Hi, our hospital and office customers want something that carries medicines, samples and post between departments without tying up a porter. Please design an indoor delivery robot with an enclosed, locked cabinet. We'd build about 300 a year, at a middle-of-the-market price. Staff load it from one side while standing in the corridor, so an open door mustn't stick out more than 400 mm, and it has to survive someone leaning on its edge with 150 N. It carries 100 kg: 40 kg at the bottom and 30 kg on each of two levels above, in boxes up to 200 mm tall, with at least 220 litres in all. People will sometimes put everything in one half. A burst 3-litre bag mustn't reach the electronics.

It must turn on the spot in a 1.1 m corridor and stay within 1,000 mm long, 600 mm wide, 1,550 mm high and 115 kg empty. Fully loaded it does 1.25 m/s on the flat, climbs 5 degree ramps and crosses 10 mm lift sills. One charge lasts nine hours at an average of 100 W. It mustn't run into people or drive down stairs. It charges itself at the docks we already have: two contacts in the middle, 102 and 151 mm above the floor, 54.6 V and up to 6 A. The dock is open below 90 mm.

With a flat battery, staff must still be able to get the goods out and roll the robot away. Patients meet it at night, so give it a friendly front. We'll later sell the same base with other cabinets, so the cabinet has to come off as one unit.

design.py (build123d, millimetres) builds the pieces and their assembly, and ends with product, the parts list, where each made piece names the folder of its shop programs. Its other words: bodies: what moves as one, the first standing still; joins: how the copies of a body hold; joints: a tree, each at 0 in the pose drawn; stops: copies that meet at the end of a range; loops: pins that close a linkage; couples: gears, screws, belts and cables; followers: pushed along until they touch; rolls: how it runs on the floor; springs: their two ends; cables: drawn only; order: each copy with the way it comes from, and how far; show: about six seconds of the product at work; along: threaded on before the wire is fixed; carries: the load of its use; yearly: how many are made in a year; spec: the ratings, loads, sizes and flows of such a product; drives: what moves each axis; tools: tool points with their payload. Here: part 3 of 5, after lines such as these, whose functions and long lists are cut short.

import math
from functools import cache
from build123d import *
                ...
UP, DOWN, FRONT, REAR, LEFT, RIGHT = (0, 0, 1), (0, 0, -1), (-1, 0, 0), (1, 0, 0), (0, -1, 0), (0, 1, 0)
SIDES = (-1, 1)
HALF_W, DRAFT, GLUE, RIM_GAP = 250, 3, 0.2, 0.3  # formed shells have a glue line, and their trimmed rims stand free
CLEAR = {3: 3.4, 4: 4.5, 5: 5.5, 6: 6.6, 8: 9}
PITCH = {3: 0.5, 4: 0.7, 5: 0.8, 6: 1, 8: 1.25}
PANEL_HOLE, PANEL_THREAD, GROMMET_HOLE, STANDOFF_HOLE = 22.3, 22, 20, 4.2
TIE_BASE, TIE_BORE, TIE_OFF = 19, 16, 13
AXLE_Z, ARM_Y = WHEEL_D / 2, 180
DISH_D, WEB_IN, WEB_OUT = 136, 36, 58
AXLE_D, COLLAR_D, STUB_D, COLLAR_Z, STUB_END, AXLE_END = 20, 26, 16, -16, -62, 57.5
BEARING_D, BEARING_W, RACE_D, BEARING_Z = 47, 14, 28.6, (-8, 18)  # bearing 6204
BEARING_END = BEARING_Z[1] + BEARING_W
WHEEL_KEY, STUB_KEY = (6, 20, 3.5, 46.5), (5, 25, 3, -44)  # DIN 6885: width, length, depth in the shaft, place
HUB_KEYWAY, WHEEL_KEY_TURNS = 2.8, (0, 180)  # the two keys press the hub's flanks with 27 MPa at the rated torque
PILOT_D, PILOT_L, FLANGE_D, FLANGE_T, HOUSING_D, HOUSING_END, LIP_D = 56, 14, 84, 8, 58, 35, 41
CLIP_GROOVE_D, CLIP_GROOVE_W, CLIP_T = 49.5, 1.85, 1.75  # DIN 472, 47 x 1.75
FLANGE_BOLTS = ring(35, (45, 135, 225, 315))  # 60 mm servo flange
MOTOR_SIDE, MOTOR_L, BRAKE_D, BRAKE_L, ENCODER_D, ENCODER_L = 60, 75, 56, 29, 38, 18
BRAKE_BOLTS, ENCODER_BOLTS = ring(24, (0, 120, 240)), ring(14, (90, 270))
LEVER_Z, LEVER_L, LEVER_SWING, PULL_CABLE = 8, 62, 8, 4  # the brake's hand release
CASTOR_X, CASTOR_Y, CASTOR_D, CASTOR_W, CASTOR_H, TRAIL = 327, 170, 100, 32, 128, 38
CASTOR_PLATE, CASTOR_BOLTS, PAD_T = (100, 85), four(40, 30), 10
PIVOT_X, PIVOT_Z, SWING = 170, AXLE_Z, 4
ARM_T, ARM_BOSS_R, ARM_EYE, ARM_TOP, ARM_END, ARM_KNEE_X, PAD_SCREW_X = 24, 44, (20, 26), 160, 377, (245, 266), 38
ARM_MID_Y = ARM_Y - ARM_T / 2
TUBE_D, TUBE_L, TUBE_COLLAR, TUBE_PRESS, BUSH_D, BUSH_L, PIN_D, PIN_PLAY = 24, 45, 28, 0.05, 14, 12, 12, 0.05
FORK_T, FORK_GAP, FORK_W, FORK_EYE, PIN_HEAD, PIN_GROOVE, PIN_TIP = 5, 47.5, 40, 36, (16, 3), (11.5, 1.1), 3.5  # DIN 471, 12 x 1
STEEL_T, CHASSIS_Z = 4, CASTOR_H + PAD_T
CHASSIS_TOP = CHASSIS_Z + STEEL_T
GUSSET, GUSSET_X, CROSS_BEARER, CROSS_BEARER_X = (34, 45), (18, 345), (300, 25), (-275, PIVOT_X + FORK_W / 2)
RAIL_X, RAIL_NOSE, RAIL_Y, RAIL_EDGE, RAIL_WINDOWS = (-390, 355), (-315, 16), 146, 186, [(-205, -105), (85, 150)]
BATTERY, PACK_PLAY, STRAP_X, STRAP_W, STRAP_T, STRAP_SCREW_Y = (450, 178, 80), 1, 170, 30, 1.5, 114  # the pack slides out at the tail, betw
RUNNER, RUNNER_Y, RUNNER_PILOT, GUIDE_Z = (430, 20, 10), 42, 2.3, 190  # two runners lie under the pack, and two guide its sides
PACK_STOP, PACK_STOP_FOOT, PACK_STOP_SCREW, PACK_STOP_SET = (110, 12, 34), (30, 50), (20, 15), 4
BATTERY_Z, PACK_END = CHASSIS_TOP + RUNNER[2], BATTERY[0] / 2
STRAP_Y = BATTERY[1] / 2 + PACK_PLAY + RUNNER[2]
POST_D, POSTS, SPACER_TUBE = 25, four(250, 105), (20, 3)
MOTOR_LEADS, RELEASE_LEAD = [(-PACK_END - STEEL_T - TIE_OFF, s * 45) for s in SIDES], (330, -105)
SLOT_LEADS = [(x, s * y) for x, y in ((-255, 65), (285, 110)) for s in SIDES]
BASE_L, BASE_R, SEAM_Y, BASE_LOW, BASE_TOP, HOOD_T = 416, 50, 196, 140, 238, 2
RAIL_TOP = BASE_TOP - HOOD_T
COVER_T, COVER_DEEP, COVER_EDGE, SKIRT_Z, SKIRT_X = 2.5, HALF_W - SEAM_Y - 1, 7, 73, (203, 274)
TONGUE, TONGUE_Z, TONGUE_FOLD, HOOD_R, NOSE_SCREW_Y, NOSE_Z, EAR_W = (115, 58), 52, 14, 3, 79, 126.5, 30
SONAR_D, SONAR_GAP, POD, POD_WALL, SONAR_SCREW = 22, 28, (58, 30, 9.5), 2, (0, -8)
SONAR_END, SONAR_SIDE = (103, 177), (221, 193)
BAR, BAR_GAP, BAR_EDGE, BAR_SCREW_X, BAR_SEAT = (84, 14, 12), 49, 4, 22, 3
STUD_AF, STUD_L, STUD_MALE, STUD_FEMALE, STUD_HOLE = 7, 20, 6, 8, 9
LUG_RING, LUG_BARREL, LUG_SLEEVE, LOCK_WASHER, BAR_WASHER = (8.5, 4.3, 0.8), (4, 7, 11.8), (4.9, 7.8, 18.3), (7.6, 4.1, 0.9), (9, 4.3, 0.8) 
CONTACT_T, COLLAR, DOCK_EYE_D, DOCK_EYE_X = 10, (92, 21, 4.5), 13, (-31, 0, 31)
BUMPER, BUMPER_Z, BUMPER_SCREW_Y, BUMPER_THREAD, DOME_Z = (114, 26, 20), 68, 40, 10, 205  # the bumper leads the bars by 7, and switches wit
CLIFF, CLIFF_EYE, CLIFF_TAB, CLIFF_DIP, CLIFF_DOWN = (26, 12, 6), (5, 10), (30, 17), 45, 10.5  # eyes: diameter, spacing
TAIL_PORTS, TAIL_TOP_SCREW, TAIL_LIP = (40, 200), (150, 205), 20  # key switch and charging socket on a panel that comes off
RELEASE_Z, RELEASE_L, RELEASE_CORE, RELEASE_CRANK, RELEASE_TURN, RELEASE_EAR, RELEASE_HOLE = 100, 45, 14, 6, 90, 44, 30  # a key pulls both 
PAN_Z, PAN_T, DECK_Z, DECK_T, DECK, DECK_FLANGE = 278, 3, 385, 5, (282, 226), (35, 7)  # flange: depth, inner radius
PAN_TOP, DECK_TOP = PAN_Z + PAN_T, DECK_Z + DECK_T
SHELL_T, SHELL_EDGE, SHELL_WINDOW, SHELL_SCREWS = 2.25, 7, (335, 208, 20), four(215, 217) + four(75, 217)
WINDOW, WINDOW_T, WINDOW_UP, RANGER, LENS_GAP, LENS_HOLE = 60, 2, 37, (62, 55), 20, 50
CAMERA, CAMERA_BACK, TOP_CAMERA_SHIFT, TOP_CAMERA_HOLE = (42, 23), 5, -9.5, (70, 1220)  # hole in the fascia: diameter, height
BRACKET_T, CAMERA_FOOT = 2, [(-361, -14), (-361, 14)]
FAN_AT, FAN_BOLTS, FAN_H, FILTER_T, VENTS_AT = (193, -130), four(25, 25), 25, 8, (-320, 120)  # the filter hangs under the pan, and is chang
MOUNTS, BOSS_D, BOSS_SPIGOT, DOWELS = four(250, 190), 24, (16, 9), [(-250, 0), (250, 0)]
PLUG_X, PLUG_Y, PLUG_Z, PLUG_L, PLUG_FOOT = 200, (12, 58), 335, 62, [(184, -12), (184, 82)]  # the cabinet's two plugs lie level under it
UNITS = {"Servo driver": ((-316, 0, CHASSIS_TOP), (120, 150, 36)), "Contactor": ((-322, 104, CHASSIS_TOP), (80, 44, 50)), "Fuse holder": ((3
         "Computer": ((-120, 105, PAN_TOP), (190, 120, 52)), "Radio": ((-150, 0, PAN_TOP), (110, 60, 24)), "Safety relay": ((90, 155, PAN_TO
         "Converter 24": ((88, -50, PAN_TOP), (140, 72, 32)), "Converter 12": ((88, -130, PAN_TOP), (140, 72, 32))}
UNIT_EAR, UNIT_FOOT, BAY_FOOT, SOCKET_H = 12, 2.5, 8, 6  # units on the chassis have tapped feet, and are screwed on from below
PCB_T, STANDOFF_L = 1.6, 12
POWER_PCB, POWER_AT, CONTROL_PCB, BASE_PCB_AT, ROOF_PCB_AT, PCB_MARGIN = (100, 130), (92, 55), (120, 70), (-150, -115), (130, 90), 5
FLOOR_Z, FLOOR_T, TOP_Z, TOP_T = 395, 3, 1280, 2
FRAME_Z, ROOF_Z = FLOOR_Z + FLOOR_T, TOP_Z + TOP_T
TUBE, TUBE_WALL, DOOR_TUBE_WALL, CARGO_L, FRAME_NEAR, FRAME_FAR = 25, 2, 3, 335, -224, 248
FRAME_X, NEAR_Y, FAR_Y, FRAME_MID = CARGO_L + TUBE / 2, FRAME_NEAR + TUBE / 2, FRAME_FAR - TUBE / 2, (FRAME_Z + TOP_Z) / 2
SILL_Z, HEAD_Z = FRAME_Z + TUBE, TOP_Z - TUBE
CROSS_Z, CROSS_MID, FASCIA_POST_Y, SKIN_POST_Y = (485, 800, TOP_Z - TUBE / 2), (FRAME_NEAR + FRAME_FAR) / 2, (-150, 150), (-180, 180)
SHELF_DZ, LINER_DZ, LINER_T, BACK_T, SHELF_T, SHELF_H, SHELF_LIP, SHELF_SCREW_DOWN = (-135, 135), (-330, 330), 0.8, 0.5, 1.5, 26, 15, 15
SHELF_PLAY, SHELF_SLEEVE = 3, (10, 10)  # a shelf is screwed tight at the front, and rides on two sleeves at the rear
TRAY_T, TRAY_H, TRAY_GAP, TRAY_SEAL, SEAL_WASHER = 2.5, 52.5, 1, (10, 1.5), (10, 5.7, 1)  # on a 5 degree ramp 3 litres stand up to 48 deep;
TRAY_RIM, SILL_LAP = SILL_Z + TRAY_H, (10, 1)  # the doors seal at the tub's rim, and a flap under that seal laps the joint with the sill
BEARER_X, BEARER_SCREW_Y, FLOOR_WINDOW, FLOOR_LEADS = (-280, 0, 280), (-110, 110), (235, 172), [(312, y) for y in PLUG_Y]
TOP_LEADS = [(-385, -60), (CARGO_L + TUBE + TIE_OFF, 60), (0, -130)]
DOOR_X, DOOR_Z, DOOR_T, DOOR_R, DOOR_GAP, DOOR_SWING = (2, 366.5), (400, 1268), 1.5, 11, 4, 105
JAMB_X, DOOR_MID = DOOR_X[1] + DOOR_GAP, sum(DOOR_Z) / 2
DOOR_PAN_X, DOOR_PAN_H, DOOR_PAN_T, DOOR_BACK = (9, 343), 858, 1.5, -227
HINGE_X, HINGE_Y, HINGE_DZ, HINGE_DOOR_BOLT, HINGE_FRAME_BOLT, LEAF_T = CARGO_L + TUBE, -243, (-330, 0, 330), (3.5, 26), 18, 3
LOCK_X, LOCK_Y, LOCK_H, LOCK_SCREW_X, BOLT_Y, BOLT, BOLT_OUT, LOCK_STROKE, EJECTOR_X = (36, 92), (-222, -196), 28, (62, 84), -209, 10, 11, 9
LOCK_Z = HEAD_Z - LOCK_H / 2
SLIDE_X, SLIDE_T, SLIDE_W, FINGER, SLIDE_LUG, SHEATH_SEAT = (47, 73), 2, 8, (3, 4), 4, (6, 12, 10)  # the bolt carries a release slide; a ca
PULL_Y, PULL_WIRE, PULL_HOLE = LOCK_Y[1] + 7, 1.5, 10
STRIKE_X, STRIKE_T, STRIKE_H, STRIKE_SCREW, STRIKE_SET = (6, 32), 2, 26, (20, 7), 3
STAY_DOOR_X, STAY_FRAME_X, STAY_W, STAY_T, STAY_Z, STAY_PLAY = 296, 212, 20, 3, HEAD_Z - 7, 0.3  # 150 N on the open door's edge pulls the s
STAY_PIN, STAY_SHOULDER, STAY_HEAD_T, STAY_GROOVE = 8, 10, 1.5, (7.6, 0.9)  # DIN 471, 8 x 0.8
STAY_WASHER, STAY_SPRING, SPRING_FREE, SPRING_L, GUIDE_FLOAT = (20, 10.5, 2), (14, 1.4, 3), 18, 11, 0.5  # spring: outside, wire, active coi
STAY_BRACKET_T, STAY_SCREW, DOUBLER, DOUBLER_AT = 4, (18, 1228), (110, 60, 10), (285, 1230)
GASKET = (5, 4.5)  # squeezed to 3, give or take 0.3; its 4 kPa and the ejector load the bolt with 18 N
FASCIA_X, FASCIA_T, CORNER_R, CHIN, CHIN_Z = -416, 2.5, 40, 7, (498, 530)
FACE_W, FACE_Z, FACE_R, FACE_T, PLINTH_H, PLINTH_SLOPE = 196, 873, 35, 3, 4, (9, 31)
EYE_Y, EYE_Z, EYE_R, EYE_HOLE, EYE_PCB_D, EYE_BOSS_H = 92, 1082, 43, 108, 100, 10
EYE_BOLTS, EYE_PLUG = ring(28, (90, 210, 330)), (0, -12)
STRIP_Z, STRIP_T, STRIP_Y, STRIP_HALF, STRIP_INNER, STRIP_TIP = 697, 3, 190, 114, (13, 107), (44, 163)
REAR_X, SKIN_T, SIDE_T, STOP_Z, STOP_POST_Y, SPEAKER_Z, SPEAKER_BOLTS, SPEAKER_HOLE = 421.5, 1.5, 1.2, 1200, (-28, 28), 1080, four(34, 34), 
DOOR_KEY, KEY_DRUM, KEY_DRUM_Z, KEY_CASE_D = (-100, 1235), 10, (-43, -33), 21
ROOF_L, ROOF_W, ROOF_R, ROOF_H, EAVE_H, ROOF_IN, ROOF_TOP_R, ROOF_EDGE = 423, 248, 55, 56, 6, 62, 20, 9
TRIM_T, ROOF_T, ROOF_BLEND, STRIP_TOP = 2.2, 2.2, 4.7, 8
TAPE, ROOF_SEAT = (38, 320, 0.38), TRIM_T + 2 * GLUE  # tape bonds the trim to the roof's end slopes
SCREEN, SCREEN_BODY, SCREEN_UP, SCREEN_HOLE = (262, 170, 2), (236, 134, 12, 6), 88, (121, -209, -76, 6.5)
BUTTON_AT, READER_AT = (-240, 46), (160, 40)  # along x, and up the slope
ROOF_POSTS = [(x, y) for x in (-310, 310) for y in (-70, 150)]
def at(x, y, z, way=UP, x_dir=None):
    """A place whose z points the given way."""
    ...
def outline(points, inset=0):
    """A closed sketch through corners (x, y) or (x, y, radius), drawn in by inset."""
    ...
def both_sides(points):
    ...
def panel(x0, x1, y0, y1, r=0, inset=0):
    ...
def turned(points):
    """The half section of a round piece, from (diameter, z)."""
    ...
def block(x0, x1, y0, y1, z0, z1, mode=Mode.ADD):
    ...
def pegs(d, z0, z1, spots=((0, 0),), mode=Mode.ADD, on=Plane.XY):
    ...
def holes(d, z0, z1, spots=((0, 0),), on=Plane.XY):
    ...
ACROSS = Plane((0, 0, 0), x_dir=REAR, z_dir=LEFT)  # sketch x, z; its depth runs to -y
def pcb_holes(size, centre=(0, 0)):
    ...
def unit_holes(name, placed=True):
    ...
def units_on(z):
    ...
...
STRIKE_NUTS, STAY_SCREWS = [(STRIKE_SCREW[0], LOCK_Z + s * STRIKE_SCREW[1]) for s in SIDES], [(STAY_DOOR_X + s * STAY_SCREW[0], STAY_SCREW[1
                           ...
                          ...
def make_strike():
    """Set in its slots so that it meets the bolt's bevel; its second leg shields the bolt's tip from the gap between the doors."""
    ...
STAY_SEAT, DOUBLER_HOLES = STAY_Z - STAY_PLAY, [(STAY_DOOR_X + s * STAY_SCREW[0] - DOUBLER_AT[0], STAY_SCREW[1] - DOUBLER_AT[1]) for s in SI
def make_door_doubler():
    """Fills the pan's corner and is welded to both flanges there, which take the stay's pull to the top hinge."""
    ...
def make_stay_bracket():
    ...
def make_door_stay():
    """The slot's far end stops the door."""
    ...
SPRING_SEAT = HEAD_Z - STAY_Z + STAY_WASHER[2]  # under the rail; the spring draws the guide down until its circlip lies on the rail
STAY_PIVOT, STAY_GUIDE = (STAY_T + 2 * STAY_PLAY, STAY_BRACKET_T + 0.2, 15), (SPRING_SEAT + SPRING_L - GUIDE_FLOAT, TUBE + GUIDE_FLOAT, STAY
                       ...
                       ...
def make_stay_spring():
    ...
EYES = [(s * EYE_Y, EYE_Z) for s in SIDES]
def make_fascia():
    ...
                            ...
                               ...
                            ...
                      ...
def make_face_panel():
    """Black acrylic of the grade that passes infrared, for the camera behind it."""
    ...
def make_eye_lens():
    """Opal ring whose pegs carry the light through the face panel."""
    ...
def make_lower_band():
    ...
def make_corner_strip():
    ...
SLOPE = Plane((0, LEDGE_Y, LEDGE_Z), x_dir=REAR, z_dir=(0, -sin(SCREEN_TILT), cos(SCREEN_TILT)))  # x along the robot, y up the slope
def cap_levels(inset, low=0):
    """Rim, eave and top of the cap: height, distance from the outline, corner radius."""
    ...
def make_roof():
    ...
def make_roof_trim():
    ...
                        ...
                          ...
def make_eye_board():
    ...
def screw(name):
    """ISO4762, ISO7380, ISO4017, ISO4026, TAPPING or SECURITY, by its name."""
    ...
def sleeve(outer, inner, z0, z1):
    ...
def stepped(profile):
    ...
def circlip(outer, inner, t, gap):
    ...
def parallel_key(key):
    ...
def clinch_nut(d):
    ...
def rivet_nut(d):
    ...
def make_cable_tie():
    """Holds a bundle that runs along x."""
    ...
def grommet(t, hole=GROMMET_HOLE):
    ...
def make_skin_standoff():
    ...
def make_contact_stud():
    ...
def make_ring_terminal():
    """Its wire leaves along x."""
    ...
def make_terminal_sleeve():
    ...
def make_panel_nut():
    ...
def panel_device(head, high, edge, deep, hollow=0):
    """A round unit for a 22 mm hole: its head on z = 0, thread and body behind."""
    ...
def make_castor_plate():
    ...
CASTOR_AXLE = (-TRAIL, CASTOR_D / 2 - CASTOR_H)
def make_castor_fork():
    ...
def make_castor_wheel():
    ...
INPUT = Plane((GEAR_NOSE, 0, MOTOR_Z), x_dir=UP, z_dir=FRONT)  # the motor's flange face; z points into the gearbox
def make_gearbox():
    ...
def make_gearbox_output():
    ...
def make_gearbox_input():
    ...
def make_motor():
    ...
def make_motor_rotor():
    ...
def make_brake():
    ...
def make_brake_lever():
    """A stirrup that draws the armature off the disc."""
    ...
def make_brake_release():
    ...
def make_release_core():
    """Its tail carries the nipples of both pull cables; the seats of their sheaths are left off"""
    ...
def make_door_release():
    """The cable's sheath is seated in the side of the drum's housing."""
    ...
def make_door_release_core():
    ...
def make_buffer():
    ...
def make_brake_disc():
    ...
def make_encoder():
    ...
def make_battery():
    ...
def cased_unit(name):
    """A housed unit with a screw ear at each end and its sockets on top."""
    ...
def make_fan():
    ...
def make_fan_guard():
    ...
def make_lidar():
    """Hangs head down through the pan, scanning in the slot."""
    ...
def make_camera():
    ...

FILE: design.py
def make_sonar():
    with BuildPart() as sonar:
        with BuildSketch():
            SlotOverall(POD[0] - 2, POD[1] - 2)
        extrude(amount=-3)
        block(-20, 20, -4, 12, -16, 0)
        pegs(SONAR_D, 0, POD[2] + COVER_T, twin(0, 0))
        holes(3.2, -3, 0, [SONAR_SCREW])
    return sonar.part


def make_cliff_sensor():
    """Stuck on by the face that holds its two eyes."""
    width, high, deep = CLIFF
    with BuildPart() as sensor:
        extrude(panel(-width / 2, width / 2, -high / 2, high / 2, 2), amount=-deep)
        holes(CLIFF_EYE[0] - 1, -1, 0, CLIFF_EYES)
    return sensor.part


def make_dock_eyes():
    with BuildPart() as eyes:
        block(-40, 40, -8, 8, -CONTACT_T - 8, -CONTACT_T)
        pegs(DOCK_EYE_D, -CONTACT_T, HOOD_T + 1, [(x, 0) for x in DOCK_EYE_X])
    return eyes.part


def make_bumper():
    with BuildPart() as bumper:
        extrude(panel(-BUMPER[0] / 2, BUMPER[0] / 2, -BUMPER[1] / 2, BUMPER[1] / 2, 5), amount=BUMPER[2])
        fillet(bumper.edges().group_by(Axis.Z)[-1], 3)
        holes(4, 0, BUMPER_THREAD, [(s * BUMPER_SCREW_Y, 0) for s in SIDES])
    return bumper.part


def make_stop_head():
    return stepped([(0, 11), (18, 11), (18, 20), (40, 20, 1.5), (40, 39, 9.5), (0, 39)])


def make_speaker():
    with BuildPart() as speaker:
        extrude(panel(-41, 41, -41, 41, 6), amount=-32)
        revolve(turned([(0, -12), (20, -12), (60, 0), (0, 0)]), Axis.Z, mode=Mode.SUBTRACT)
        holes(4, -9, 0, SPEAKER_BOLTS)
    return speaker.part


def make_screen():
    width, high, deep, shift = SCREEN_BODY
    with BuildPart() as screen:
        with BuildSketch():
            RectangleRounded(*SCREEN[:2], 4)
        extrude(amount=SCREEN[2])
        block(-width / 2, width / 2, shift - high / 2, shift + high / 2, -deep, 0)
    return screen.part


def make_hinge_frame_leaf():
    with BuildPart() as leaf:
        extrude(outline([(-4, 0), (1, 0), (1, 11), (LEAF_T, 13), (LEAF_T, 20), (0, 20), (0, 18), (-4, 14)]), amount=20, both=True)
        pegs(9, -20, 20)
        block(-5, 5, -5, 10, -10.1, 10.1, Mode.SUBTRACT)
        pegs(5, -20, 20)
        block(0, LEAF_T, 13, 42, -26, 26)
        holes(CLEAR[5], 0, LEAF_T, [(NEAR_Y - HINGE_Y, s * HINGE_FRAME_BOLT) for s in SIDES], Plane.YZ)
    return leaf.part


def make_hinge_door_leaf():
    x = DOOR_PAN_X[1] - HINGE_X
    with BuildPart() as leaf:
        block(x, x + LEAF_T, -4, 11, -32, 32)
        block(x, 0, -3, 3, -10, 10)
        pegs(9, -10, 10)
        holes(5.06, -10, 10)
        holes(CLEAR[4], x, x + LEAF_T, [(HINGE_DOOR_BOLT[0], s * HINGE_DOOR_BOLT[1]) for s in SIDES], Plane.YZ)
    return leaf.part


BOLT_END, EJECTOR_END, EJECTOR_STROKE = SLIDE_X[0] + FINGER[0], LOCK_Y[1] - 4, 12
RACK_X, RACK_Y, SHEATH_X = (SLIDE_X[0] - FINGER[0], SLIDE_X[0]), (LOCK_Y[0] + 3, BOLT_Y - 2), LOCK_X[1] - 4


def make_lock():
    half, slot, (length, high, wide) = BOLT / 2 + 0.05, FINGER[1] / 2 + 0.05, SHEATH_SEAT
    with BuildPart() as case:
        block(*LOCK_X, *LOCK_Y, -LOCK_H / 2, LOCK_H / 2)
        block(LOCK_X[1] - length, LOCK_X[1], LOCK_Y[1], LOCK_Y[1] + high, -wide / 2, wide / 2)
        holes(PULL_CABLE + 0.1, SHEATH_X, LOCK_X[1], [(PULL_Y, 0)], Plane.YZ)
        holes(PULL_WIRE + 0.5, SLIDE_X[1], SHEATH_X, [(PULL_Y, 0)], Plane.YZ)
        block(LOCK_X[0], BOLT_END + LOCK_STROKE, BOLT_Y - half, BOLT_Y + half, -half, half, Mode.SUBTRACT)
        block(SLIDE_X[0], BOLT_END + LOCK_STROKE, BOLT_Y, LOCK_Y[1], -slot, slot, Mode.SUBTRACT)
        block(RACK_X[0], RACK_X[1] + LOCK_STROKE, RACK_Y[0] - 0.05, BOLT_Y, -slot, slot, Mode.SUBTRACT)
        holes(6.1, -EJECTOR_END, -LOCK_Y[0], [(EJECTOR_X, 0)], ACROSS)
        holes(CLEAR[4], -LOCK_H, LOCK_H, [(x, NEAR_Y) for x in LOCK_SCREW_X])
    return case.part


def make_lock_bolt():
    """Its 45 degree bevel faces the closing door. Its release slide ends in a lug for a thumb or a cable's nipple; its notch lets it spring back past the rack."""
    tip, y0, y1, face = LOCK_X[0] - BOLT_OUT, BOLT_Y - BOLT / 2, BOLT_Y + BOLT / 2, LOCK_Y[1] + 0.05
    neck, half = FINGER[1] / 2, SLIDE_W / 2
    with BuildPart() as bolt:
        extrude(outline([(tip, y1), (tip, y1 - 2), (tip + BOLT - 2, y0), (BOLT_END, y0), (BOLT_END, y1)]), amount=BOLT / 2, both=True)
        block(RACK_X[0] - LOCK_STROKE, RACK_X[1], y0, RACK_Y[1] + 0.05, -neck - 0.05, neck + 0.05, Mode.SUBTRACT)
        block(SLIDE_X[0], BOLT_END, y1, face, -neck, neck)
        block(*SLIDE_X, face, face + SLIDE_T, -half, half)
        block(SLIDE_X[1] - SLIDE_LUG, SLIDE_X[1], face, PULL_Y + half, -half, half)
        holes(PULL_WIRE + 0.5, *SLIDE_X, [(PULL_Y, 0)], Plane.YZ)
    return bolt.part


def make_lock_rack():
    """The finger by which the lock's gear motor draws the bolt."""
    with BuildPart() as rack:
        block(*RACK_X, *RACK_Y, -FINGER[1] / 2, FINGER[1] / 2)
    return rack.part


def make_lock_ejector():
    with BuildPart() as pin:
        pegs(6, -EJECTOR_END, -DOOR_BACK, [(EJECTOR_X, 0)], on=ACROSS)
    return pin.part


def make_door_gasket():
    """Runs up one upright, along the lock rail and down the other."""
    (wide, t), low = GASKET, SILL_Z - SILL_LAP[0]
    with BuildPart() as gasket:
        extrude(ACROSS.offset(-FRAME_NEAR) * outline(both_sides([(CARGO_L, HEAD_Z), (CARGO_L, low), (CARGO_L + wide, low), (CARGO_L + wide, HEAD_Z + wide, 4)])), amount=t, dir=LEFT)
    return gasket.part


def make_sill_seal():
    """Closes the door gasket along the tub's rim."""
    with BuildPart() as seal:
        block(-CARGO_L, CARGO_L, FRAME_NEAR - GASKET[1], FRAME_NEAR, TRAY_RIM - GASKET[0], TRAY_RIM)
    return seal.part


def make_sill_flap():
    """Stuck to the tub alone; what runs over the rim drips off outside the sill."""
    with BuildPart() as flap:
        block(-CARGO_L, CARGO_L, FRAME_NEAR - SILL_LAP[1], FRAME_NEAR, SILL_Z - SILL_LAP[0], SILL_Z + 13)
    return flap.part


def make_tray_seal():
    """Runs round the tub's ends and back, from the sill seal to the sill seal."""
    (y0, y1), (high, t) = TRAY_Y, TRAY_SEAL
    with BuildPart() as seal:
        block(-TRAY_X - t, TRAY_X + t, y0, y1 + t, TRAY_RIM - high, TRAY_RIM)
        block(-TRAY_X, TRAY_X, y0, y1, TRAY_RIM - high, TRAY_RIM, Mode.SUBTRACT)
    return seal.part


def make_trim_tape():
    with BuildPart() as tape:
        block(-TAPE[0] / 2, TAPE[0] / 2, -TAPE[1] / 2, TAPE[1] / 2, 0, TAPE[2])
    return tape.part


def make_meeting_seal():
    with BuildPart() as seal:
        block(0, DOOR_PAN_X[0], DOOR_T + 0.5 - HALF_W, FRAME_NEAR - GASKET[1], 3 - DOOR_PAN_H / 2, DOOR_PAN_H / 2 - 3)
    return seal.part


# ---------------------------------------------------------------- places

def wall(x, y, z, way):
    """A place on an upright wall: z points the given way, y up."""
    return at(x, y, z, way, (-way[1], way[0], 0))


def flat(spots, z, way=UP):
    return [at(x, y, z, way) for x, y in spots]


def within(frames, places):
    return [frame * place for frame in frames for place in places]


HERE = Location()
MODULES = [at(0, -ARM_Y, AXLE_Z, LEFT), at(0, ARM_Y, AXLE_Z, RIGHT)]
ARMS = [wall(0, y, AXLE_Z, LEFT) for y in (-ARM_Y, ARM_Y - ARM_T)]
PIVOTS = [at(PIVOT_X, -ARM_Y, PIVOT_Z, LEFT), at(PIVOT_X, ARM_Y, PIVOT_Z, RIGHT)]
MOTORS = within(MODULES, [INPUT.location])
BRAKES = within(MOTORS, [at(0, 0, -MOTOR_L, DOWN)])
ENCODERS = within(BRAKES, [Pos(0, 0, BRAKE_L)])
PIN_Z = FORK_GAP / 2 + FORK_T - TUBE_L / 2
CASTOR_SPOTS = four(CASTOR_X, CASTOR_Y)
CASTORS = [at(x, y, CASTOR_H, UP, FRONT) for x, y in CASTOR_SPOTS]
COVERS = [wall(0, -HALF_W, 0, LEFT), wall(0, HALF_W, 0, RIGHT)]

END_SONARS = [wall(way[0] * (BASE_L - HOOD_T), s * SONAR_END[0], SONAR_END[1], way) for way in (FRONT, REAR) for s in SIDES]
SIDE_SONARS = [wall(s * SONAR_SIDE[0], way[1] * (HALF_W - COVER_T - POD[2]), SONAR_SIDE[1], way) for way in (LEFT, RIGHT) for s in SIDES]
CLIFFS = [cliff_tab(end, s) * Pos(0, 0, -HOOD_T) for end in SIDES for s in SIDES]
NOSE = wall(HOOD_T - BASE_L, 0, NOSE_Z, FRONT)
STUDS = within([NOSE], flat([(0, s * BAR_GAP / 2) for s in SIDES], BAR_SEAT, DOWN))
LUGS = within(STUDS, [Pos(0, 0, STUD_L)])
FASCIA = wall(FASCIA_X, 0, 0, FRONT)
CAMERA_BRACKETS = [HERE, Pos(TOP_CAMERA_SHIFT, 0, TOP_Z + PAN_TOP) * Rot(180, 0, 0)]
CAMERAS = within(CAMERA_BRACKETS, [CAMERA_SEAT.location])
LENSES = within([FASCIA], flat(EYES, PLINTH_H + GLUE))
FASCIA_POSTS = [[at(-CARGO_L - TUBE, y, z, FRONT) for y in FASCIA_POST_Y] for z in CROSS_Z]
ROOF = Pos(0, 0, ROOF_Z + RIM_GAP)
EAVE, CREST = (Vector(ROOF_L - drawn_in, 0, z) for z, drawn_in, _ in cap_levels(ROOF_SEAT)[1:])
END_SLOPES = [ROOF * Rot(0, 0, turn) * Pos((EAVE + CREST) / 2) * Rot(0, (EAVE - CREST).get_angle(Vector(REAR)), 0) for turn in (180, 0)]
ON_SLOPE = ROOF * SLOPE.location
HANDS = [Rot(0, 180, 0), HERE]  # front door, rear door
LOCKS = [Pos(0, 0, LOCK_Z) * hand for hand in HANDS]
HINGES = [Pos(s * HINGE_X, HINGE_Y, z) * hand for s, hand in zip(SIDES, HANDS) for z in HINGE_Z]
OUTWARD = {-1: FRONT, 1: REAR}
PANEL_DEVICES = {"Dock receiver": (wall(-BASE_L, 0, DOME_Z, FRONT), HOOD_T), "Key switch": (wall(BASE_L, TAIL_PORTS[0], TAIL_PORTS[1], REAR), HOOD_T),
                 "Charging socket": (wall(BASE_L, -TAIL_PORTS[0], TAIL_PORTS[1], REAR), HOOD_T), "Brake release": (wall(TAIL_EAR_X, 0, RELEASE_Z, REAR), STEEL_T),
                 "Range sensor": (RECESS.location * Pos(*RANGER), SHELL_T), "Door release": (wall(REAR_X, *DOOR_KEY, REAR), SKIN_T),
                 "Power connector": (wall(PLUG_X, PLUG_Y[0], PLUG_Z, REAR), BRACKET_T), "Data connector": (wall(PLUG_X, PLUG_Y[1], PLUG_Z, REAR), BRACKET_T),
                 "Stop button": (wall(REAR_X, 0, STOP_Z, REAR), SKIN_T), "Door button": (ON_SLOPE * Pos(*BUTTON_AT), ROOF_T), "Card reader": (ON_SLOPE * Pos(*READER_AT), ROOF_T)}
DEVICE = {name: place for name, (place, _) in PANEL_DEVICES.items()}
BOARD_POSTS = [(PAN_STANDOFFS, PAN_Z), (pcb_holes(CONTROL_PCB, ROOF_PCB_AT), TOP_Z)]
POWER_BOARD, BASE_BOARD, ROOF_BOARD = (at(*spot, z + STANDOFF_L, UP, way) for spot, z, way in ((POWER_AT, PAN_Z, LEFT), (BASE_PCB_AT, PAN_Z, REAR), (ROOF_PCB_AT, TOP_Z, REAR)))
SHELF_Z = [FRAME_MID + z + SHELF_SCREW_DOWN for z in SHELF_DZ]
TUBES = {"Door upright": [Pos(s * FRAME_X, NEAR_Y, FRAME_MID) * hand for s, hand in zip(SIDES, HANDS)], "Far upright": [Pos(s * FRAME_X, FAR_Y, FRAME_MID) * hand for s, hand in zip(SIDES, HANDS)],
         "Sill rail": [Pos(0, NEAR_Y, SILL_Z - HALF_TUBE)], "Lock rail": [Pos(0, NEAR_Y, HEAD_Z + HALF_TUBE)], "Long rail": [Pos(0, FAR_Y, z) for z in (SILL_Z - HALF_TUBE, HEAD_Z + HALF_TUBE)],
         "Rear rail": [Pos(FRAME_X, CROSS_MID, z) for z in CROSS_Z], "Stop rail": [Pos(FRAME_X, CROSS_MID, STOP_Z)], "Floor bearer": [Pos(x, CROSS_MID, SILL_Z - HALF_TUBE) for x in BEARER_X]}
RIVET_NUTS = [(f"{name}-{k}", tube * seat) for name, tubes in TUBES.items() for k, tube in enumerate(tubes, 1) for seat in NUT_SEATS[name]
              if (name, k) != ("Long rail", 1) or seat not in TOP_SEATS]  # under the tray these two holes only vent the tube
DOOR_NUTS = [p for s in SIDES for p in [at(s * (DOOR_PAN_X[1] - DOOR_PAN_T), y, z, OUTWARD[-s]) for y, z in DOOR_HINGE_NUTS] + [at(s * x, DOOR_BACK - DOOR_PAN_T, z, LEFT) for x, z in STRIKE_NUTS]]
STAY_PIVOTS, GUIDE_PINS = flat([(s * STAY_DOOR_X, NEAR_Y) for s in SIDES], STAY_SEAT), flat(STAY_GUIDES, HEAD_Z, DOWN)
CHANNEL_Z, CHANNEL_TIES, KEEL_TIES, KEEL_Y = 185, (-217, 0, 217), (-48, 45), 12
RAILS = {1: "Left chassis rail-1", 2: "Chassis rail-1"}
TIES = ([(RAILS[k], at(x, s * RAIL_Y, CHANNEL_Z, (0, -s, 0))) for k, s in enumerate(SIDES, 1) for x in CHANNEL_TIES]
        + [("Battery stop-1", at(x + TIE_OFF, y, CHASSIS_TOP + sum(PACK_STOP[1:]) / 2, FRONT, UP)) for x, y in MOTOR_LEADS]
        + [(rail, at(CARGO_L + TUBE, TOP_LEADS[1][1], z, REAR, UP)) for rail, z in (("Rear rail-1", CROSS_Z[0]), ("Rear rail-2", CROSS_Z[1]), ("Stop rail-1", STOP_Z))]
        + [("Chassis plate-1", at(x, s * KEEL_Y, CHASSIS_Z, DOWN)) for s in SIDES for x in KEEL_TIES])


def under_flange(x, side):
    return wall(x + STEEL_T * (side < 0), side * (RAIL_Y + STEEL_T), RAIL_TOP - STEEL_T, OUTWARD[side])


def through_liner(heights, t, ends=SIDES):
    return [at(s * (LINER_X - t), y, FRAME_MID + z, OUTWARD[-s]) for s in ends for y in (NEAR_Y, FAR_Y) for z in heights]


# Each screw: its standard and its places. All that go into metal, but for the terminals' screws, are set with medium thread lock.
SCREWS = {
    "Castor bolt": ("ISO4017 M8x12", within(CASTORS, flat(CASTOR_BOLTS, -3, DOWN))),
    "Pad screw": ("ISO4762 M8x30", flat([(x, s * ARM_MID_Y) for s in SIDES for x in PAD_SCREWS], ARM_TOP)),
    "Post bolt": ("ISO4762 M8x20", flat(POSTS, CHASSIS_Z, DOWN)),
    "Rod screw": ("ISO7380 M8x16", flat(ROD_SCREWS, RAIL_TOP)),
    "Housing screw": ("ISO4762 M5x40", within(MODULES, flat(FLANGE_BOLTS, FLANGE_T))),
    "Motor screw": ("ISO4762 M5x16", within(MOTORS, flat(FLANGE_BOLTS, -8, DOWN))),
    "Input set screw": ("ISO4026 M4x4", within(MOTORS, [at(-11, 0, SET_SCREW_Z, FRONT)])),
    "Brake screw": ("ISO4762 M3x35", within(BRAKES, flat(BRAKE_BOLTS, BRAKE_L))),
    "Encoder screw": ("ISO4762 M3x25", within(ENCODERS, flat(ENCODER_BOLTS, ENCODER_L))),
    "Wheel screw": ("ISO7380 M8x16", within(MODULES, [Pos(0, 0, WEB_OUT + 2)])),
    "Strap screw": ("ISO7380 M4x6", flat(STRAP_SCREWS, CHASSIS_TOP + STRAP_T)),
    "Runner screw": ("TAPPING 2.9x13", flat(RUNNER_SCREWS, CHASSIS_Z, DOWN)),
    "Guide screw": ("TAPPING 2.9x9.5", [at(x, s * (STRAP_Y + STRAP_T), GUIDE_Z, (0, s, 0)) for s in SIDES for x in (-STRAP_X, STRAP_X)]),
    "Battery stop screw": ("ISO7380 M4x8", flat(PACK_STOP_SCREWS, CHASSIS_Z, DOWN)),
    "Bay screw": ("ISO7380 M4x10", flat(units_on(CHASSIS_TOP), CHASSIS_Z, DOWN)),
    "Guard screw": ("ISO7380 M4x8", flat(GUARD_SCREWS, CHASSIS_Z - HOOD_T, DOWN)),
    "Pan screw": ("ISO7380 M4x8", flat(units_on(PAN_TOP) + LIDAR_SCREWS, PAN_TOP + UNIT_FOOT) + flat(CAMERA_FOOT + PLUG_FOOT, PAN_TOP + BRACKET_T)),
    "Fan screw": ("ISO4762 M4x35", flat(FAN_SCREWS, PAN_TOP + FAN_H)),
    "Camera screw": ("ISO7380 M3x6", within(CAMERAS, flat(CAMERA_BOLTS, -BRACKET_T, DOWN))),
    "Top camera screw": ("ISO7380 M4x8", flat(TOP_CAMERA_FOOT, TOP_Z - BRACKET_T, DOWN)),
    "Board screw": ("ISO7380 M3x6", [p for spots, z in BOARD_POSTS for p in flat(spots, z + STANDOFF_L + PCB_T)]),
    "End sonar screw": ("TAPPING 2.9x13", within(END_SONARS, flat([SONAR_SCREW], -3, DOWN))),
    "Side sonar screw": ("TAPPING 2.9x9.5", within(SIDE_SONARS, flat([SONAR_SCREW], -3, DOWN))),
    "Bar screw": ("ISO4762 M4x20", within([NOSE], flat(BAR_SCREWS, -CONTACT_T - BAR_WASHER[2], DOWN))),
    "Terminal screw": ("ISO4762 M4x8", within(LUGS, [Pos(0, 0, LUG_RING[2] + LOCK_WASHER[2])])),
    "Bumper screw": ("ISO4762 M4x20", within([NOSE], flat(BUMPER_SCREWS, -CONTACT_T, DOWN))),
    "Nose screw": ("ISO7380 M5x20", [at(-BASE_L, y, z, FRONT) for y, z in NOSE_SCREWS]),
    "Tail screw": ("ISO7380 M4x8", [at(BASE_L, y, z, REAR) for y, z in TAIL_SCREWS]),
    "Hood screw": ("ISO7380 M4x8", flat(HOOD_SCREWS + NOSE_TOP_SCREWS, BASE_TOP)),
    "Cover screw": ("ISO7380 M5x12", flat(BLOCK_SCREWS, CHASSIS_Z, DOWN)),
    "Deck bolt": ("ISO4762 M8x130", flat(POSTS, DECK_TOP)),
    "Shell screw": ("ISO7380 M4x8", flat(SHELL_SCREWS, DECK_TOP + SHELL_T)),
    "Cabinet bolt": ("ISO4762 M8x16", flat(MOUNTS, FRAME_Z)),
    "Liner screw": ("ISO7380 M5x12", through_liner(LINER_DZ, 0)),
    "Shelf screw": ("ISO7380 M5x16", through_liner(SHELF_DZ, SHELF_T, [-1])),
    "Sleeve screw": ("ISO7380 M5x25", through_liner(SHELF_DZ, SHELF_SLEEVE[1], [1])),
    "Floor screw": ("ISO7380 M5x16", flat(FLOOR_SCREWS, SILL_Z + TRAY_T + SEAL_WASHER[2])),
    "Lock screw": ("ISO4762 M4x40", flat([(s * x, NEAR_Y) for s in SIDES for x in LOCK_SCREW_X], HEAD_Z - LOCK_H, DOWN)),
    "Door leaf screw": ("ISO7380 M4x8", [at(s * (DOOR_PAN_X[1] + LEAF_T), y, z, OUTWARD[s]) for s in SIDES for y, z in DOOR_HINGE_NUTS]),
    "Frame leaf screw": ("ISO7380 M5x16", [at(s * (HINGE_X + LEAF_T), NEAR_Y, z + k * HINGE_FRAME_BOLT, OUTWARD[s]) for s in SIDES for z in HINGE_Z for k in SIDES]),
    "Strike screw": ("ISO7380 M4x8", [at(s * x, DOOR_BACK + STRIKE_T, z, RIGHT) for s in SIDES for x, z in STRIKE_NUTS]),
    "Stay screw": ("ISO7380 M5x16", [at(s * x, DOOR_BACK + STAY_BRACKET_T, z, RIGHT) for s in SIDES for x, z in STAY_SCREWS]),
    "Eye screw": ("TAPPING 2.9x9.5", within(LENSES, flat(EYE_BOLTS, -EYE_BOSS_H - PCB_T, DOWN))),
    "Fascia screw": ("ISO7380 M5x35", [at(-x, y, z, REAR) for x, z in zip((LINER_X, LINER_X, CARGO_L), CROSS_Z) for y in FASCIA_POST_Y]),
    "Speaker screw": ("ISO7380 M4x8", [at(REAR_X, y, z, REAR) for y, z in SPEAKER_SCREWS]),
    "Rear skin screw": ("ISO7380 M5x10", [at(REAR_X, y, z, REAR) for y, z in SKIN_POSTS]),
    "Side skin screw": ("SECURITY M5x12", [at(x, FRAME_FAR + SIDE_T, z, RIGHT) for x, z in SIDE_SCREWS]),
    "Top screw": ("ISO7380 M5x12", flat(TOP_SCREWS, ROOF_Z)),
    "Roof screw": ("ISO7380 M5x12", flat(ROOF_POSTS, TOP_Z, DOWN)),
}


def copies(part, places):
    return [place * part for place in places]


def screws(name):
    return copies(screw(SCREWS[name][0]), SCREWS[name][1])


if __name__ == "__main__":
    assembly = Compound(children=[
        HERE * make_chassis_plate(),  # Chassis plate-1
        HERE * make_chassis_rail(),  # Chassis rail-1
        HERE * make_left_chassis_rail(),  # Left chassis rail-1
        *copies(make_rail_gusset(), [under_flange(x, s) for s in SIDES for x in GUSSET_X]),  # Rail gusset
        *copies(make_rail_rib(), [under_flange(PIVOT_X - STEEL_T / 2, s) for s in SIDES]),  # Rail rib
        *copies(make_cross_bearer(), [wall(x, 0, CHASSIS_Z, REAR) for x in CROSS_BEARER_X]),  # Cross bearer
        *copies(make_pivot_fork(), flat([(PIVOT_X, s * (ARM_Y - TUBE_L / 2)) for s in SIDES], PIVOT_Z)),  # Pivot fork
        *copies(make_castor_pad(), flat(CASTOR_SPOTS[:2], CASTOR_H)),  # Castor pad
        *copies(make_rocker_pad(), [at(CASTOR_X, s * CASTOR_Y, CASTOR_H, UP, OUTWARD[s]) for s in SIDES]),  # Rocker pad
        *copies(make_castor_plate(), CASTORS),  # Castor plate
        *copies(make_castor_fork(), CASTORS),  # Castor fork
        *copies(make_castor_wheel(), within(CASTORS, [at(CASTOR_AXLE[0], 0, CASTOR_AXLE[1], LEFT)])),  # Castor wheel
        *copies(make_post(), flat(POSTS, CHASSIS_TOP)),  # Post
        *copies(make_stop_rod(), flat(ROD_SCREWS, ROD_Z)),  # Stop rod
        *copies(make_buffer(), flat(ROD_SCREWS, ROD_Z)),  # Buffer
        *copies(make_swing_arm(), ARMS),  # Swing arm
        *copies(make_pivot_tube(), within(PIVOTS, [at(0, 0, -ARM_T, DOWN)])),  # Pivot tube
        *copies(stepped([(PIN_D, 1), (20, 1), (20, 0), (BUSH_D, 0), (BUSH_D, 1 - BUSH_L), (PIN_D, 1 - BUSH_L)]), within(PIVOTS, [HERE, at(0, 0, -TUBE_L, DOWN)])),  # Pivot bush
        *copies(make_pivot_pin(), within(PIVOTS, [Pos(0, 0, PIN_Z)])),  # Pivot pin
        *copies(circlip(15.5, PIN_GROOVE[0], 1, 3.3), within(PIVOTS, [Pos(0, 0, PIN_Z - PIN_GRIP - 1.05)])),  # Pin circlip
        *copies(make_bearing_housing(), MODULES),  # Bearing housing
        *copies(sleeve(BEARING_D, RACE_D + 0.6, 0, BEARING_W), within(MODULES, [Pos(0, 0, z) for z in BEARING_Z])),  # Bearing outer ring
        *copies(sleeve(RACE_D, AXLE_D, 0, BEARING_W), within(MODULES, [Pos(0, 0, z) for z in BEARING_Z])),  # Bearing inner ring
        *copies(circlip(CLIP_GROOVE_D, 41, CLIP_T, 7.3), within(MODULES, [Pos(0, 0, BEARING_Z[0] - CLIP_T)])),  # Bearing circlip
        *copies(make_axle(), MODULES),  # Axle
        *copies(make_bearing_spacer(), within(MODULES, [Pos(0, 0, BEARING_Z[0] + BEARING_W)])),  # Bearing spacer
        *copies(make_wheel_spacer(), within(MODULES, [Pos(0, 0, BEARING_END)])),  # Wheel spacer
        *copies(parallel_key(WHEEL_KEY), within(MODULES, [key_seat(WHEEL_KEY, AXLE_D, turn) for turn in WHEEL_KEY_TURNS])),  # Wheel key
        *copies(parallel_key(STUB_KEY), within(MODULES, [key_seat(STUB_KEY, STUB_D)])),  # Gearbox key
        *copies(make_wheel_hub(), MODULES),  # Wheel hub
        *copies(make_tyre(), MODULES),  # Tyre
        *copies(sleeve(30, 8.4, 0, 2), within(MODULES, [Pos(0, 0, WEB_OUT)])),  # Wheel washer
        *copies(make_gearbox(), MODULES),  # Gearbox
        *copies(make_gearbox_output(), MODULES),  # Gearbox output
        *copies(make_gearbox_input(), MOTORS),  # Gearbox input
        *copies(make_motor(), MOTORS),  # Motor
        *copies(make_motor_rotor(), MOTORS),  # Motor rotor
        *copies(make_brake(), BRAKES),  # Brake
        *copies(make_brake_disc(), BRAKES),  # Brake disc
        *copies(make_brake_lever(), BRAKES),  # Brake lever
        *copies(make_encoder(), ENCODERS),  # Encoder
        *copies(sleeve(20, 8, 4, 12), ENCODERS),  # Encoder disc
        *copies(make_battery_runner(), flat([(0, s * RUNNER_Y) for s in SIDES], CHASSIS_TOP + RUNNER[2] / 2) + [at(0, s * (STRAP_Y - RUNNER[2] / 2), GUIDE_Z, (0, -s, 0)) for s in SIDES]),  # Battery runner
        Pos(0, 0, BATTERY_Z) * make_battery(),  # Battery-1
        *copies(make_battery_strap(), flat([(s * STRAP_X, 0) for s in SIDES], CHASSIS_TOP)),  # Battery strap
        *copies(make_battery_stop(), [at(s * PACK_END, 0, CHASSIS_TOP, UP, OUTWARD[s]) for s in SIDES]),  # Battery stop
        *copies(make_cable_tie(), [place for _, place in TIES]),  # Cable tie
        Pos(*UNITS["Servo driver"][0]) * cased_unit("Servo driver"),  # Servo driver-1
        Pos(*UNITS["Contactor"][0]) * cased_unit("Contactor"),  # Contactor-1
        Pos(*UNITS["Fuse holder"][0]) * cased_unit("Fuse holder"),  # Fuse holder-1
        POWER_BOARD * make_power_board(),  # Power board-1
        *copies(make_control_board(), [BASE_BOARD, ROOF_BOARD]),  # Control board
        *copies(sleeve(STANDOFF_HOLE, 3, 0, STANDOFF_L), [p for spots, z in BOARD_POSTS for p in flat(spots, z)]),  # Board standoff
        *copies(grommet(STEEL_T), flat(MOTOR_LEADS + [RELEASE_LEAD], CHASSIS_TOP)),  # Chassis grommet
        *copies(grommet(PAN_T), flat(SLOT_LEADS, PAN_TOP) + flat(FLOOR_LEADS, FRAME_Z)),  # Pan grommet
        *copies(grommet(HOOD_T), flat(SLOT_LEADS, BASE_TOP) + flat(TOP_LEADS, ROOF_Z)),  # Sheet grommet
        HERE * make_base_hood(),  # Base hood-1
        HERE * make_nose_panel(),  # Nose panel-1
        HERE * make_tail_panel(),  # Tail panel-1
        HERE * make_contact_guard(),  # Contact guard-1
        *copies(clinch_nut(5), [at(NOSE_EAR_X + STEEL_T, y, z, REAR) for y, z in NOSE_SCREWS]),  # Nose nut
        *copies(make_side_cover(), COVERS),  # Side cover
        *copies(make_cover_block(), flat(BLOCK_SCREWS, CHASSIS_TOP)),  # Cover block
        *copies(make_sonar(), END_SONARS + SIDE_SONARS),  # Sonar
        *copies(make_sonar_pod(), within(END_SONARS, [Pos(0, 0, HOOD_T)]) + SIDE_SONARS),  # Sonar pod
        *copies(make_cliff_sensor(), CLIFFS),  # Cliff sensor
        NOSE * make_contact_block(),  # Contact block-1
        *copies(make_charging_bar(), within([NOSE], flat([(0, s * BAR_GAP / 2) for s in SIDES], BAR_SEAT))),  # Charging bar
        *copies(sleeve(*BAR_WASHER[:2], 0, BAR_WASHER[2]), within([NOSE], flat(BAR_SCREWS, -CONTACT_T, DOWN))),  # Bar washer
        *copies(make_contact_stud(), STUDS),  # Contact stud
        *copies(make_ring_terminal(), LUGS),  # Ring terminal
        *copies(make_terminal_sleeve(), LUGS),  # Terminal sleeve
        *copies(sleeve(*LOCK_WASHER[:2], 0, LOCK_WASHER[2]), within(LUGS, [Pos(0, 0, LUG_RING[2])])),  # Terminal washer
        NOSE * make_dock_eyes(),  # Dock eyes-1
        wall(-BASE_L, 0, BUMPER_Z, FRONT) * make_bumper(),  # Bumper-1
        DEVICE["Dock receiver"] * panel_device(25, 12, 8, 22),  # Dock receiver-1
        DEVICE["Key switch"] * panel_device(28, 6, 1.5, 40, 12),  # Key switch-1
        DEVICE["Charging socket"] * panel_device(28, 8, 1, 24, 18),  # Charging socket-1
        DEVICE["Brake release"] * make_brake_release(),  # Brake release-1
        DEVICE["Brake release"] * make_release_core(),  # Release core-1
        HERE * make_electronics_pan(),  # Electronics pan-1
        *copies(clinch_nut(4), flat(PAN_NUTS, PAN_Z, DOWN)),  # Pan nut
        Pos(*UNITS["Computer"][0]) * cased_unit("Computer"),  # Computer-1
        Pos(*UNITS["Radio"][0]) * cased_unit("Radio"),  # Radio-1
        Pos(*UNITS["Safety relay"][0]) * cased_unit("Safety relay"),  # Safety relay-1
        Pos(*UNITS["Converter 24"][0]) * cased_unit("Converter 24"),  # Converter 24 V-1
        Pos(*UNITS["Converter 12"][0]) * cased_unit("Converter 12"),  # Converter 12 V-1
        Pos(*FAN_AT, PAN_TOP) * make_fan(),  # Fan-1
        at(*FAN_AT, PAN_Z, DOWN) * make_fan_guard(),  # Fan guard-1
        *copies(make_lidar(), [at(*spot, PAN_TOP, UP, way) for spot, way in zip(LIDARS, (REAR, FRONT))]),  # Lidar
        *copies(make_camera_bracket(), CAMERA_BRACKETS),  # Camera bracket
        *copies(make_camera(), CAMERAS),  # Depth camera
        *copies(make_deck_spacer(), flat(POSTS, PAN_TOP)),  # Deck spacer
        HERE * make_deck(),  # Deck-1
        *copies(make_deck_boss(), flat(MOUNTS, DECK_TOP)),  # Deck boss
        *copies(stepped([(0, 0), (6.4, 0), (8, 0.8), (8, 19.2), (6.4, 20), (0, 20)]), flat(DOWELS, DECK_Z)),  # Dowel
        HERE * make_connector_bracket(),  # Connector bracket-1
        DEVICE["Power connector"] * panel_device(26, PLUG_L, 2, 22),  # Power connector-1
        DEVICE["Data connector"] * panel_device(26, PLUG_L, 2, 22),  # Data connector-1
        HERE * make_upper_shell(),  # Upper shell-1
        RECESS.location * Pos(0, WINDOW_UP) * make_camera_window(),  # Camera window-1
        DEVICE["Range sensor"] * panel_device(24, 1.5, 0.5, 20),  # Range sensor-1

        HERE * make_floor_plate(),  # Floor plate-1
        *copies(make_door_upright(), TUBES["Door upright"]),  # Door upright
        *copies(make_far_upright(), TUBES["Far upright"]),  # Far upright
        *copies(make_sill_rail(), TUBES["Sill rail"]),  # Sill rail
        *copies(make_lock_rail(), TUBES["Lock rail"]),  # Lock rail
        *copies(make_long_rail(), TUBES["Long rail"]),  # Long rail
        *copies(make_front_rail(), [Pos(-FRAME_X, CROSS_MID, z) for z in CROSS_Z]),  # Front rail
        *copies(make_rear_rail(), TUBES["Rear rail"]),  # Rear rail
        *copies(make_stop_rail(), TUBES["Stop rail"]),  # Stop rail
        *copies(make_floor_bearer(), TUBES["Floor bearer"]),  # Floor bearer
        *copies(rivet_nut(5), [place for _, place in RIVET_NUTS]),  # Rivet nut
        *copies(rivet_nut(4), within(TUBES["Lock rail"], LOCK_SEATS)),  # Lock rivet nut
        *copies(make_rail_sleeve(), [at(-CARGO_L, y, z, FRONT) for z in CROSS_Z for y in FASCIA_POST_Y]),  # Rail sleeve
        at(-CARGO_L, 0, 0, REAR) * make_front_liner(),  # Front liner-1
        at(LINER_X, 0, 0, REAR) * make_rear_liner(),  # Rear liner-1
        at(LINER_X, PULL_Y, LOCK_Z, FRONT) * grommet(1, PULL_HOLE),  # Liner grommet-1
        Pos(0, 0, SILL_Z) * make_floor_tray(),  # Floor tray-1
        *copies(make_tray_end(), [at(x, 0, SILL_Z, REAR) for x in (-TRAY_X, TRAY_X - TRAY_T)]),  # Tray end
        HERE * make_tray_seal(),  # Tray seal-1
        HERE * make_sill_seal(),  # Sill seal-1
        HERE * make_sill_flap(),  # Sill flap-1
        *copies(sleeve(*SEAL_WASHER[:2], 0, SEAL_WASHER[2]), flat(FLOOR_SCREWS, SILL_Z + TRAY_T)),  # Sealing washer
        *copies(make_shelf(), [Pos(0, 0, z) for z in SHELF_Z]),  # Shelf
        *copies(make_shelf_rib(), [Pos(-SHELF_PLAY / 2, CROSS_MID, z - SHELF_T) for z in SHELF_Z]),  # Shelf rib
        *copies(sleeve(SHELF_SLEEVE[0], 5.3, 0, SHELF_SLEEVE[1]), through_liner(SHELF_DZ, 0, [1])),  # Shelf sleeve
        HERE * make_door_gasket(),  # Door gasket-1
        *copies(make_lock(), LOCKS),  # Lock
        *copies(make_lock_bolt(), LOCKS),  # Lock bolt
        *copies(make_lock_rack(), LOCKS),  # Lock rack
        *copies(make_lock_ejector(), LOCKS),  # Lock ejector
        *copies(make_door_skin(), [at(0, -HALF_W, DOOR_MID, LEFT, OUTWARD[s]) for s in SIDES]),  # Door skin
        at(0, DOOR_BACK, DOOR_MID, RIGHT) * make_front_door_pan(),  # Front door pan-1
        at(0, DOOR_BACK, DOOR_MID, RIGHT) * make_rear_door_pan(),  # Rear door pan-1
        *copies(clinch_nut(4), DOOR_NUTS),  # Clinch nut
        *copies(make_door_doubler(), [wall(s * DOUBLER_AT[0], DOOR_BACK - DOOR_PAN_T - DOUBLER[2] / 2, DOUBLER_AT[1], (0, -s, 0)) for s in SIDES]),  # Door doubler
        *copies(make_meeting_seal(), [Pos(0, 0, DOOR_MID) * hand for hand in HANDS]),  # Meeting seal
        *copies(make_hinge_frame_leaf(), HINGES),  # Hinge frame leaf
        *copies(make_hinge_door_leaf(), HINGES),  # Hinge door leaf
        *copies(make_strike(), LOCKS),  # Strike
        *copies(make_stay_bracket(), [Pos(s * STAY_DOOR_X, 0, 0) for s in SIDES]),  # Stay bracket
        *copies(make_door_stay(), [at(s * STAY_DOOR_X, NEAR_Y, STAY_Z, UP, OUTWARD[-s]) for s in SIDES]),  # Door stay
        *copies(make_stay_pivot(), STAY_PIVOTS),  # Stay pivot
        *copies(make_stay_guide(), within(GUIDE_PINS, [Pos(0, 0, GUIDE_FLOAT)])),  # Stay guide
        *copies(sleeve(*STAY_WASHER[:2], 0, STAY_WASHER[2]), within(GUIDE_PINS, [Pos(0, 0, z) for z in (0, STAY_WASHER[2], HEAD_Z - STAY_Z)])),  # Stay washer
        *copies(make_stay_spring(), within(GUIDE_PINS, [Pos(0, 0, SPRING_SEAT)])),  # Stay spring
        *copies(circlip(10.6, STAY_GROOVE[0], 0.8, 2.5), within(STAY_PIVOTS, [Pos(0, 0, -STAY_PIVOT[1] - 0.85)]) + within(GUIDE_PINS, [Pos(0, 0, -TUBE - 0.8)])),  # Stay circlip
        FASCIA * make_fascia(),  # Fascia-1
        *copies(make_low_fascia_post(), FASCIA_POSTS[0]),  # Low fascia post
        *copies(make_middle_fascia_post(), FASCIA_POSTS[1]),  # Middle fascia post
        *copies(make_top_fascia_post(), FASCIA_POSTS[2]),  # Top fascia post
        FASCIA * Pos(0, 0, PLINTH_H + GLUE) * make_face_panel(),  # Face panel-1
        *copies(make_eye_lens(), LENSES),  # Eye lens
        *copies(make_eye_board(), within(LENSES, [Pos(0, 0, -EYE_BOSS_H - PCB_T)])),  # Eye board
        FASCIA * Pos(0, 0, -CHIN) * make_lower_band(),  # Lower band-1
        *copies(make_corner_strip(), [FASCIA * Pos(0, STRIP_Z) * Rot(0, 0, turn) for turn in (0, 180)]),  # Corner strip
        *copies(make_skin_standoff(), [at(CARGO_L + TUBE, y, z, REAR) for y, z in SKIN_POSTS]),  # Skin standoff
        HERE * make_rear_skin(),  # Rear skin-1
        DEVICE["Stop button"] * panel_device(29.5, 11, 1.2, 45),  # Stop button-1
        DEVICE["Stop button"] * make_stop_head(),  # Stop button head-1
        DEVICE["Door release"] * make_door_release(),  # Door release-1
        DEVICE["Door release"] * make_door_release_core(),  # Door release core-1
        wall(REAR_X - SKIN_T, 0, SPEAKER_Z, REAR) * make_speaker(),  # Speaker-1
        HERE * make_side_skin(),  # Side skin-1
        wall(0, FRAME_FAR, 0, LEFT) * make_back_liner(),  # Back liner-1
        HERE * make_top_plate(),  # Top plate-1
        *copies(clinch_nut(4), flat(TOP_CAMERA_FOOT, ROOF_Z)),  # Top nut
        ROOF * make_roof(),  # Roof-1
        ROOF * make_roof_trim(),  # Roof trim-1
        *copies(make_trim_tape(), END_SLOPES),  # Trim tape
        *copies(make_roof_post(), flat(ROOF_POSTS, ROOF_Z)),  # Roof post
        ON_SLOPE * Pos(0, SCREEN_UP) * make_screen(),  # Screen-1
        DEVICE["Door button"] * panel_device(24, 7, 3, 16),  # Door button-1
        DEVICE["Card reader"] * panel_device(28, 2, 1, 15),  # Card reader-1
        *copies(make_panel_nut(), [place * Pos(0, 0, -t) for place, t in PANEL_DEVICES.values()]),  # Panel nut
        *copies(sleeve(INSERT_HOLE, 5, -INSERT_L, 0), flat(BLOCK_SCREWS, CHASSIS_TOP, DOWN) + within(sum(FASCIA_POSTS, []), [Rot(180, 0, 0)]) + flat(ROOF_POSTS, ROOF_Z, DOWN)),  # Insert
        *screws("Castor bolt"),  # Castor bolt
        *screws("Pad screw"),  # Pad screw
        *screws("Post bolt"),  # Post bolt
        *screws("Rod screw"),  # Rod screw
        *screws("Housing screw"),  # Housing screw
        *screws("Motor screw"),  # Motor screw
        *screws("Input set screw"),  # Input set screw
        *screws("Brake screw"),  # Brake screw
        *screws("Encoder screw"),  # Encoder screw
        *screws("Wheel screw"),  # Wheel screw
        *screws("Strap screw"),  # Strap screw
        *screws("Runner screw"),  # Runner screw
        *screws("Guide screw"),  # Guide screw
        *screws("Battery stop screw"),  # Battery stop screw
        *screws("Bay screw"),  # Bay screw
        *screws("Guard screw"),  # Guard screw
        *screws("Pan screw"),  # Pan screw
        *screws("Fan screw"),  # Fan screw
        *screws("Camera screw"),  # Camera screw
        *screws("Top camera screw"),  # Top camera screw
        *screws("Board screw"),  # Board screw
        *screws("End sonar screw"),  # End sonar screw
        *screws("Side sonar screw"),  # Side sonar screw
        *screws("Bar screw"),  # Bar screw
        *screws("Terminal screw"),  # Terminal screw
        *screws("Bumper screw"),  # Bumper screw
        *screws("Nose screw"),  # Nose screw
        *screws("Tail screw"),  # Tail screw
        *screws("Hood screw"),  # Hood screw
        *screws("Cover screw"),  # Cover screw
        *screws("Deck bolt"),  # Deck bolt
        *screws("Shell screw"),  # Shell screw
        *screws("Cabinet bolt"),  # Cabinet bolt
        *screws("Liner screw"),  # Liner screw
        *screws("Shelf screw"),  # Shelf screw
        *screws("Sleeve screw"),  # Sleeve screw
        *screws("Floor screw"),  # Floor screw
        *screws("Lock screw"),  # Lock screw
        *screws("Door leaf screw"),  # Door leaf screw
        *screws("Frame leaf screw"),  # Frame leaf screw
        *screws("Strike screw"),  # Strike screw
        *screws("Stay screw"),  # Stay screw
        *screws("Eye screw"),  # Eye screw
        *screws("Fascia screw"),  # Fascia screw
        *screws("Speaker screw"),  # Speaker screw
        *screws("Rear skin screw"),  # Rear skin screw
        *screws("Side skin screw"),  # Side skin screw
        *screws("Top screw"),  # Top screw
        *screws("Roof screw"),  # Roof screw
    ])


# ---------------------------------------------------------------- product

def c(name, *numbers):
    return [f"{name}-{n}" for n in numbers or (1,)]


def span(name, first, last):
    return c(name, *range(first, last + 1))


def every(name):
    return span(name, 1, len(SCREWS[name][1]))


def share(name, count, k):
    """The k-th lot of that many copies."""
    return span(name, count * (k - 1) + 1, count * k)


def made(name, material, finish, **more):
    return {name: {"folder": name.lower().replace(" ", "_"), "material": material, "finish": finish, **more}}


def bought(name, what, material, finish, grams, threads=(), **more):
    return {name: {"bought": what, "material": material, "finish": finish, "grams": grams, **({"threads": list(threads)} if threads else {}), **more}}


def thread(d, z0, z1, spots=((0, 0),), male=False, on=Plane.XY):
    return [{"male": male, "d": d, "pitch": PITCH.get(d, 1), "from": list(on.from_local_coords((x, y, z0))), "to": list(on.from_local_coords((x, y, z1)))} for x, y in spots]


def feet(unit):
    return thread(4, 0, BAY_FOOT, unit_holes(unit, placed=False))


WHITE, BLUE, BLACK, GREY = "#f4f4f4 paint", "#0a14e6 paint", "#1c1c1e paint", "#d6d6d6 paint"
S235, AL_SHEET, AL_BAR, AL_TUBE, SS, ABS, TURNING = "mild steel S235", "aluminium 5052-H32", "aluminium 6061-T6", "aluminium 6063-T6", "stainless steel 304", "ABS V0", "free-cutting steel 11SMnPb30"
CASTOR, GEARBOX = "black plate castor with sealed swivel, soft polyurethane wheel 100 x 32, height 128, 150 kg", "right-angle planetary gearbox 60, 25:1, hollow output 16, 40 N m"
MOTOR, BRAKE, ENCODER = "brushless servo motor 48 V 200 W, 3000 rpm, 0.64 N m, flange 60", "spring-applied brake 1 N m, 24 V, bore 8, 56 x 29, with flange and hand release", "hollow-shaft encoder 38, 2500 lines, 5 V"
HINGE, LOCK, STOP = "concealed cabinet hinge 64, stainless", "gear-motor cabinet lock 24 V 3 W, 40 N on its sprung bevelled bolt, with deadlatch, release slide with a pull cable's seat, 10 N ejector and door switch", "sealed one-piece mushroom emergency stop for a 22 mm hole, head 40, two opening contacts"
RELEASE = "quarter-turn key cylinder 22 mm for two pull cables, with detent and a 24 V opening contact"
DOOR_RELEASE, LUG = "quarter-turn key cylinder 22 mm with drum and sheath seat for a pull cable, stroke 9", "crimp ring terminal M4, blue, 1.5-2.5 mm2"
BRIGHT_SCREWS = ("Nose screw", "Tail screw", "Wheel screw", "Liner screw", "Shelf screw", "Sleeve screw", "Floor screw", "Fascia screw", "Speaker screw", "Rear skin screw")
BARREL = thread(PANEL_THREAD, -12, 0, male=True)

PIECES = [
    *[made(name, S235, BLACK) for name in ("Chassis plate", "Chassis rail", "Left chassis rail", "Rail gusset", "Rail rib", "Cross bearer", "Pivot fork", "Castor pad", "Rocker pad")],
    made("Post", AL_BAR, "aluminium"), made("Deck spacer", AL_TUBE, "aluminium"), made("Battery strap", "steel DC01", "zinc steel"), made("Battery stop", S235, "zinc steel"), made("Battery runner", "PA6", "white plastic"),
    made("Stop rod", AL_BAR, "aluminium"), made("Swing arm", AL_BAR, "black anodised aluminium"), made("Pivot tube", TURNING, "blackened steel"), made("Pivot pin", "alloy steel 42CrMo4", "blackened steel"),
    made("Bearing housing", AL_BAR, "aluminium"), made("Axle", "steel C45", "blackened steel"), made("Bearing spacer", TURNING, "blackened steel"), made("Wheel spacer", TURNING, "blackened steel"),
    made("Wheel hub", AL_BAR, WHITE), made("Tyre", "rubber NR", "black rubber"),
    made("Base hood", AL_SHEET, WHITE), made("Nose panel", AL_SHEET, WHITE), made("Tail panel", AL_SHEET, WHITE), made("Side cover", ABS, WHITE), made("Cover block", ABS, "white plastic"), made("Sonar pod", ABS, "white plastic"),
    made("Contact block", "PA6-GF30 V0", "black plastic"), made("Charging bar", "brass C360", "copper"),
    made("Electronics pan", AL_SHEET, "#505052 paint"), made("Camera bracket", AL_SHEET, "aluminium"), made("Connector bracket", AL_SHEET, "aluminium"), made("Deck", AL_SHEET, "aluminium"), made("Deck boss", AL_BAR, "aluminium"),
    made("Upper shell", ABS, WHITE), made("Camera window", "acrylic", "#202022 plastic"),
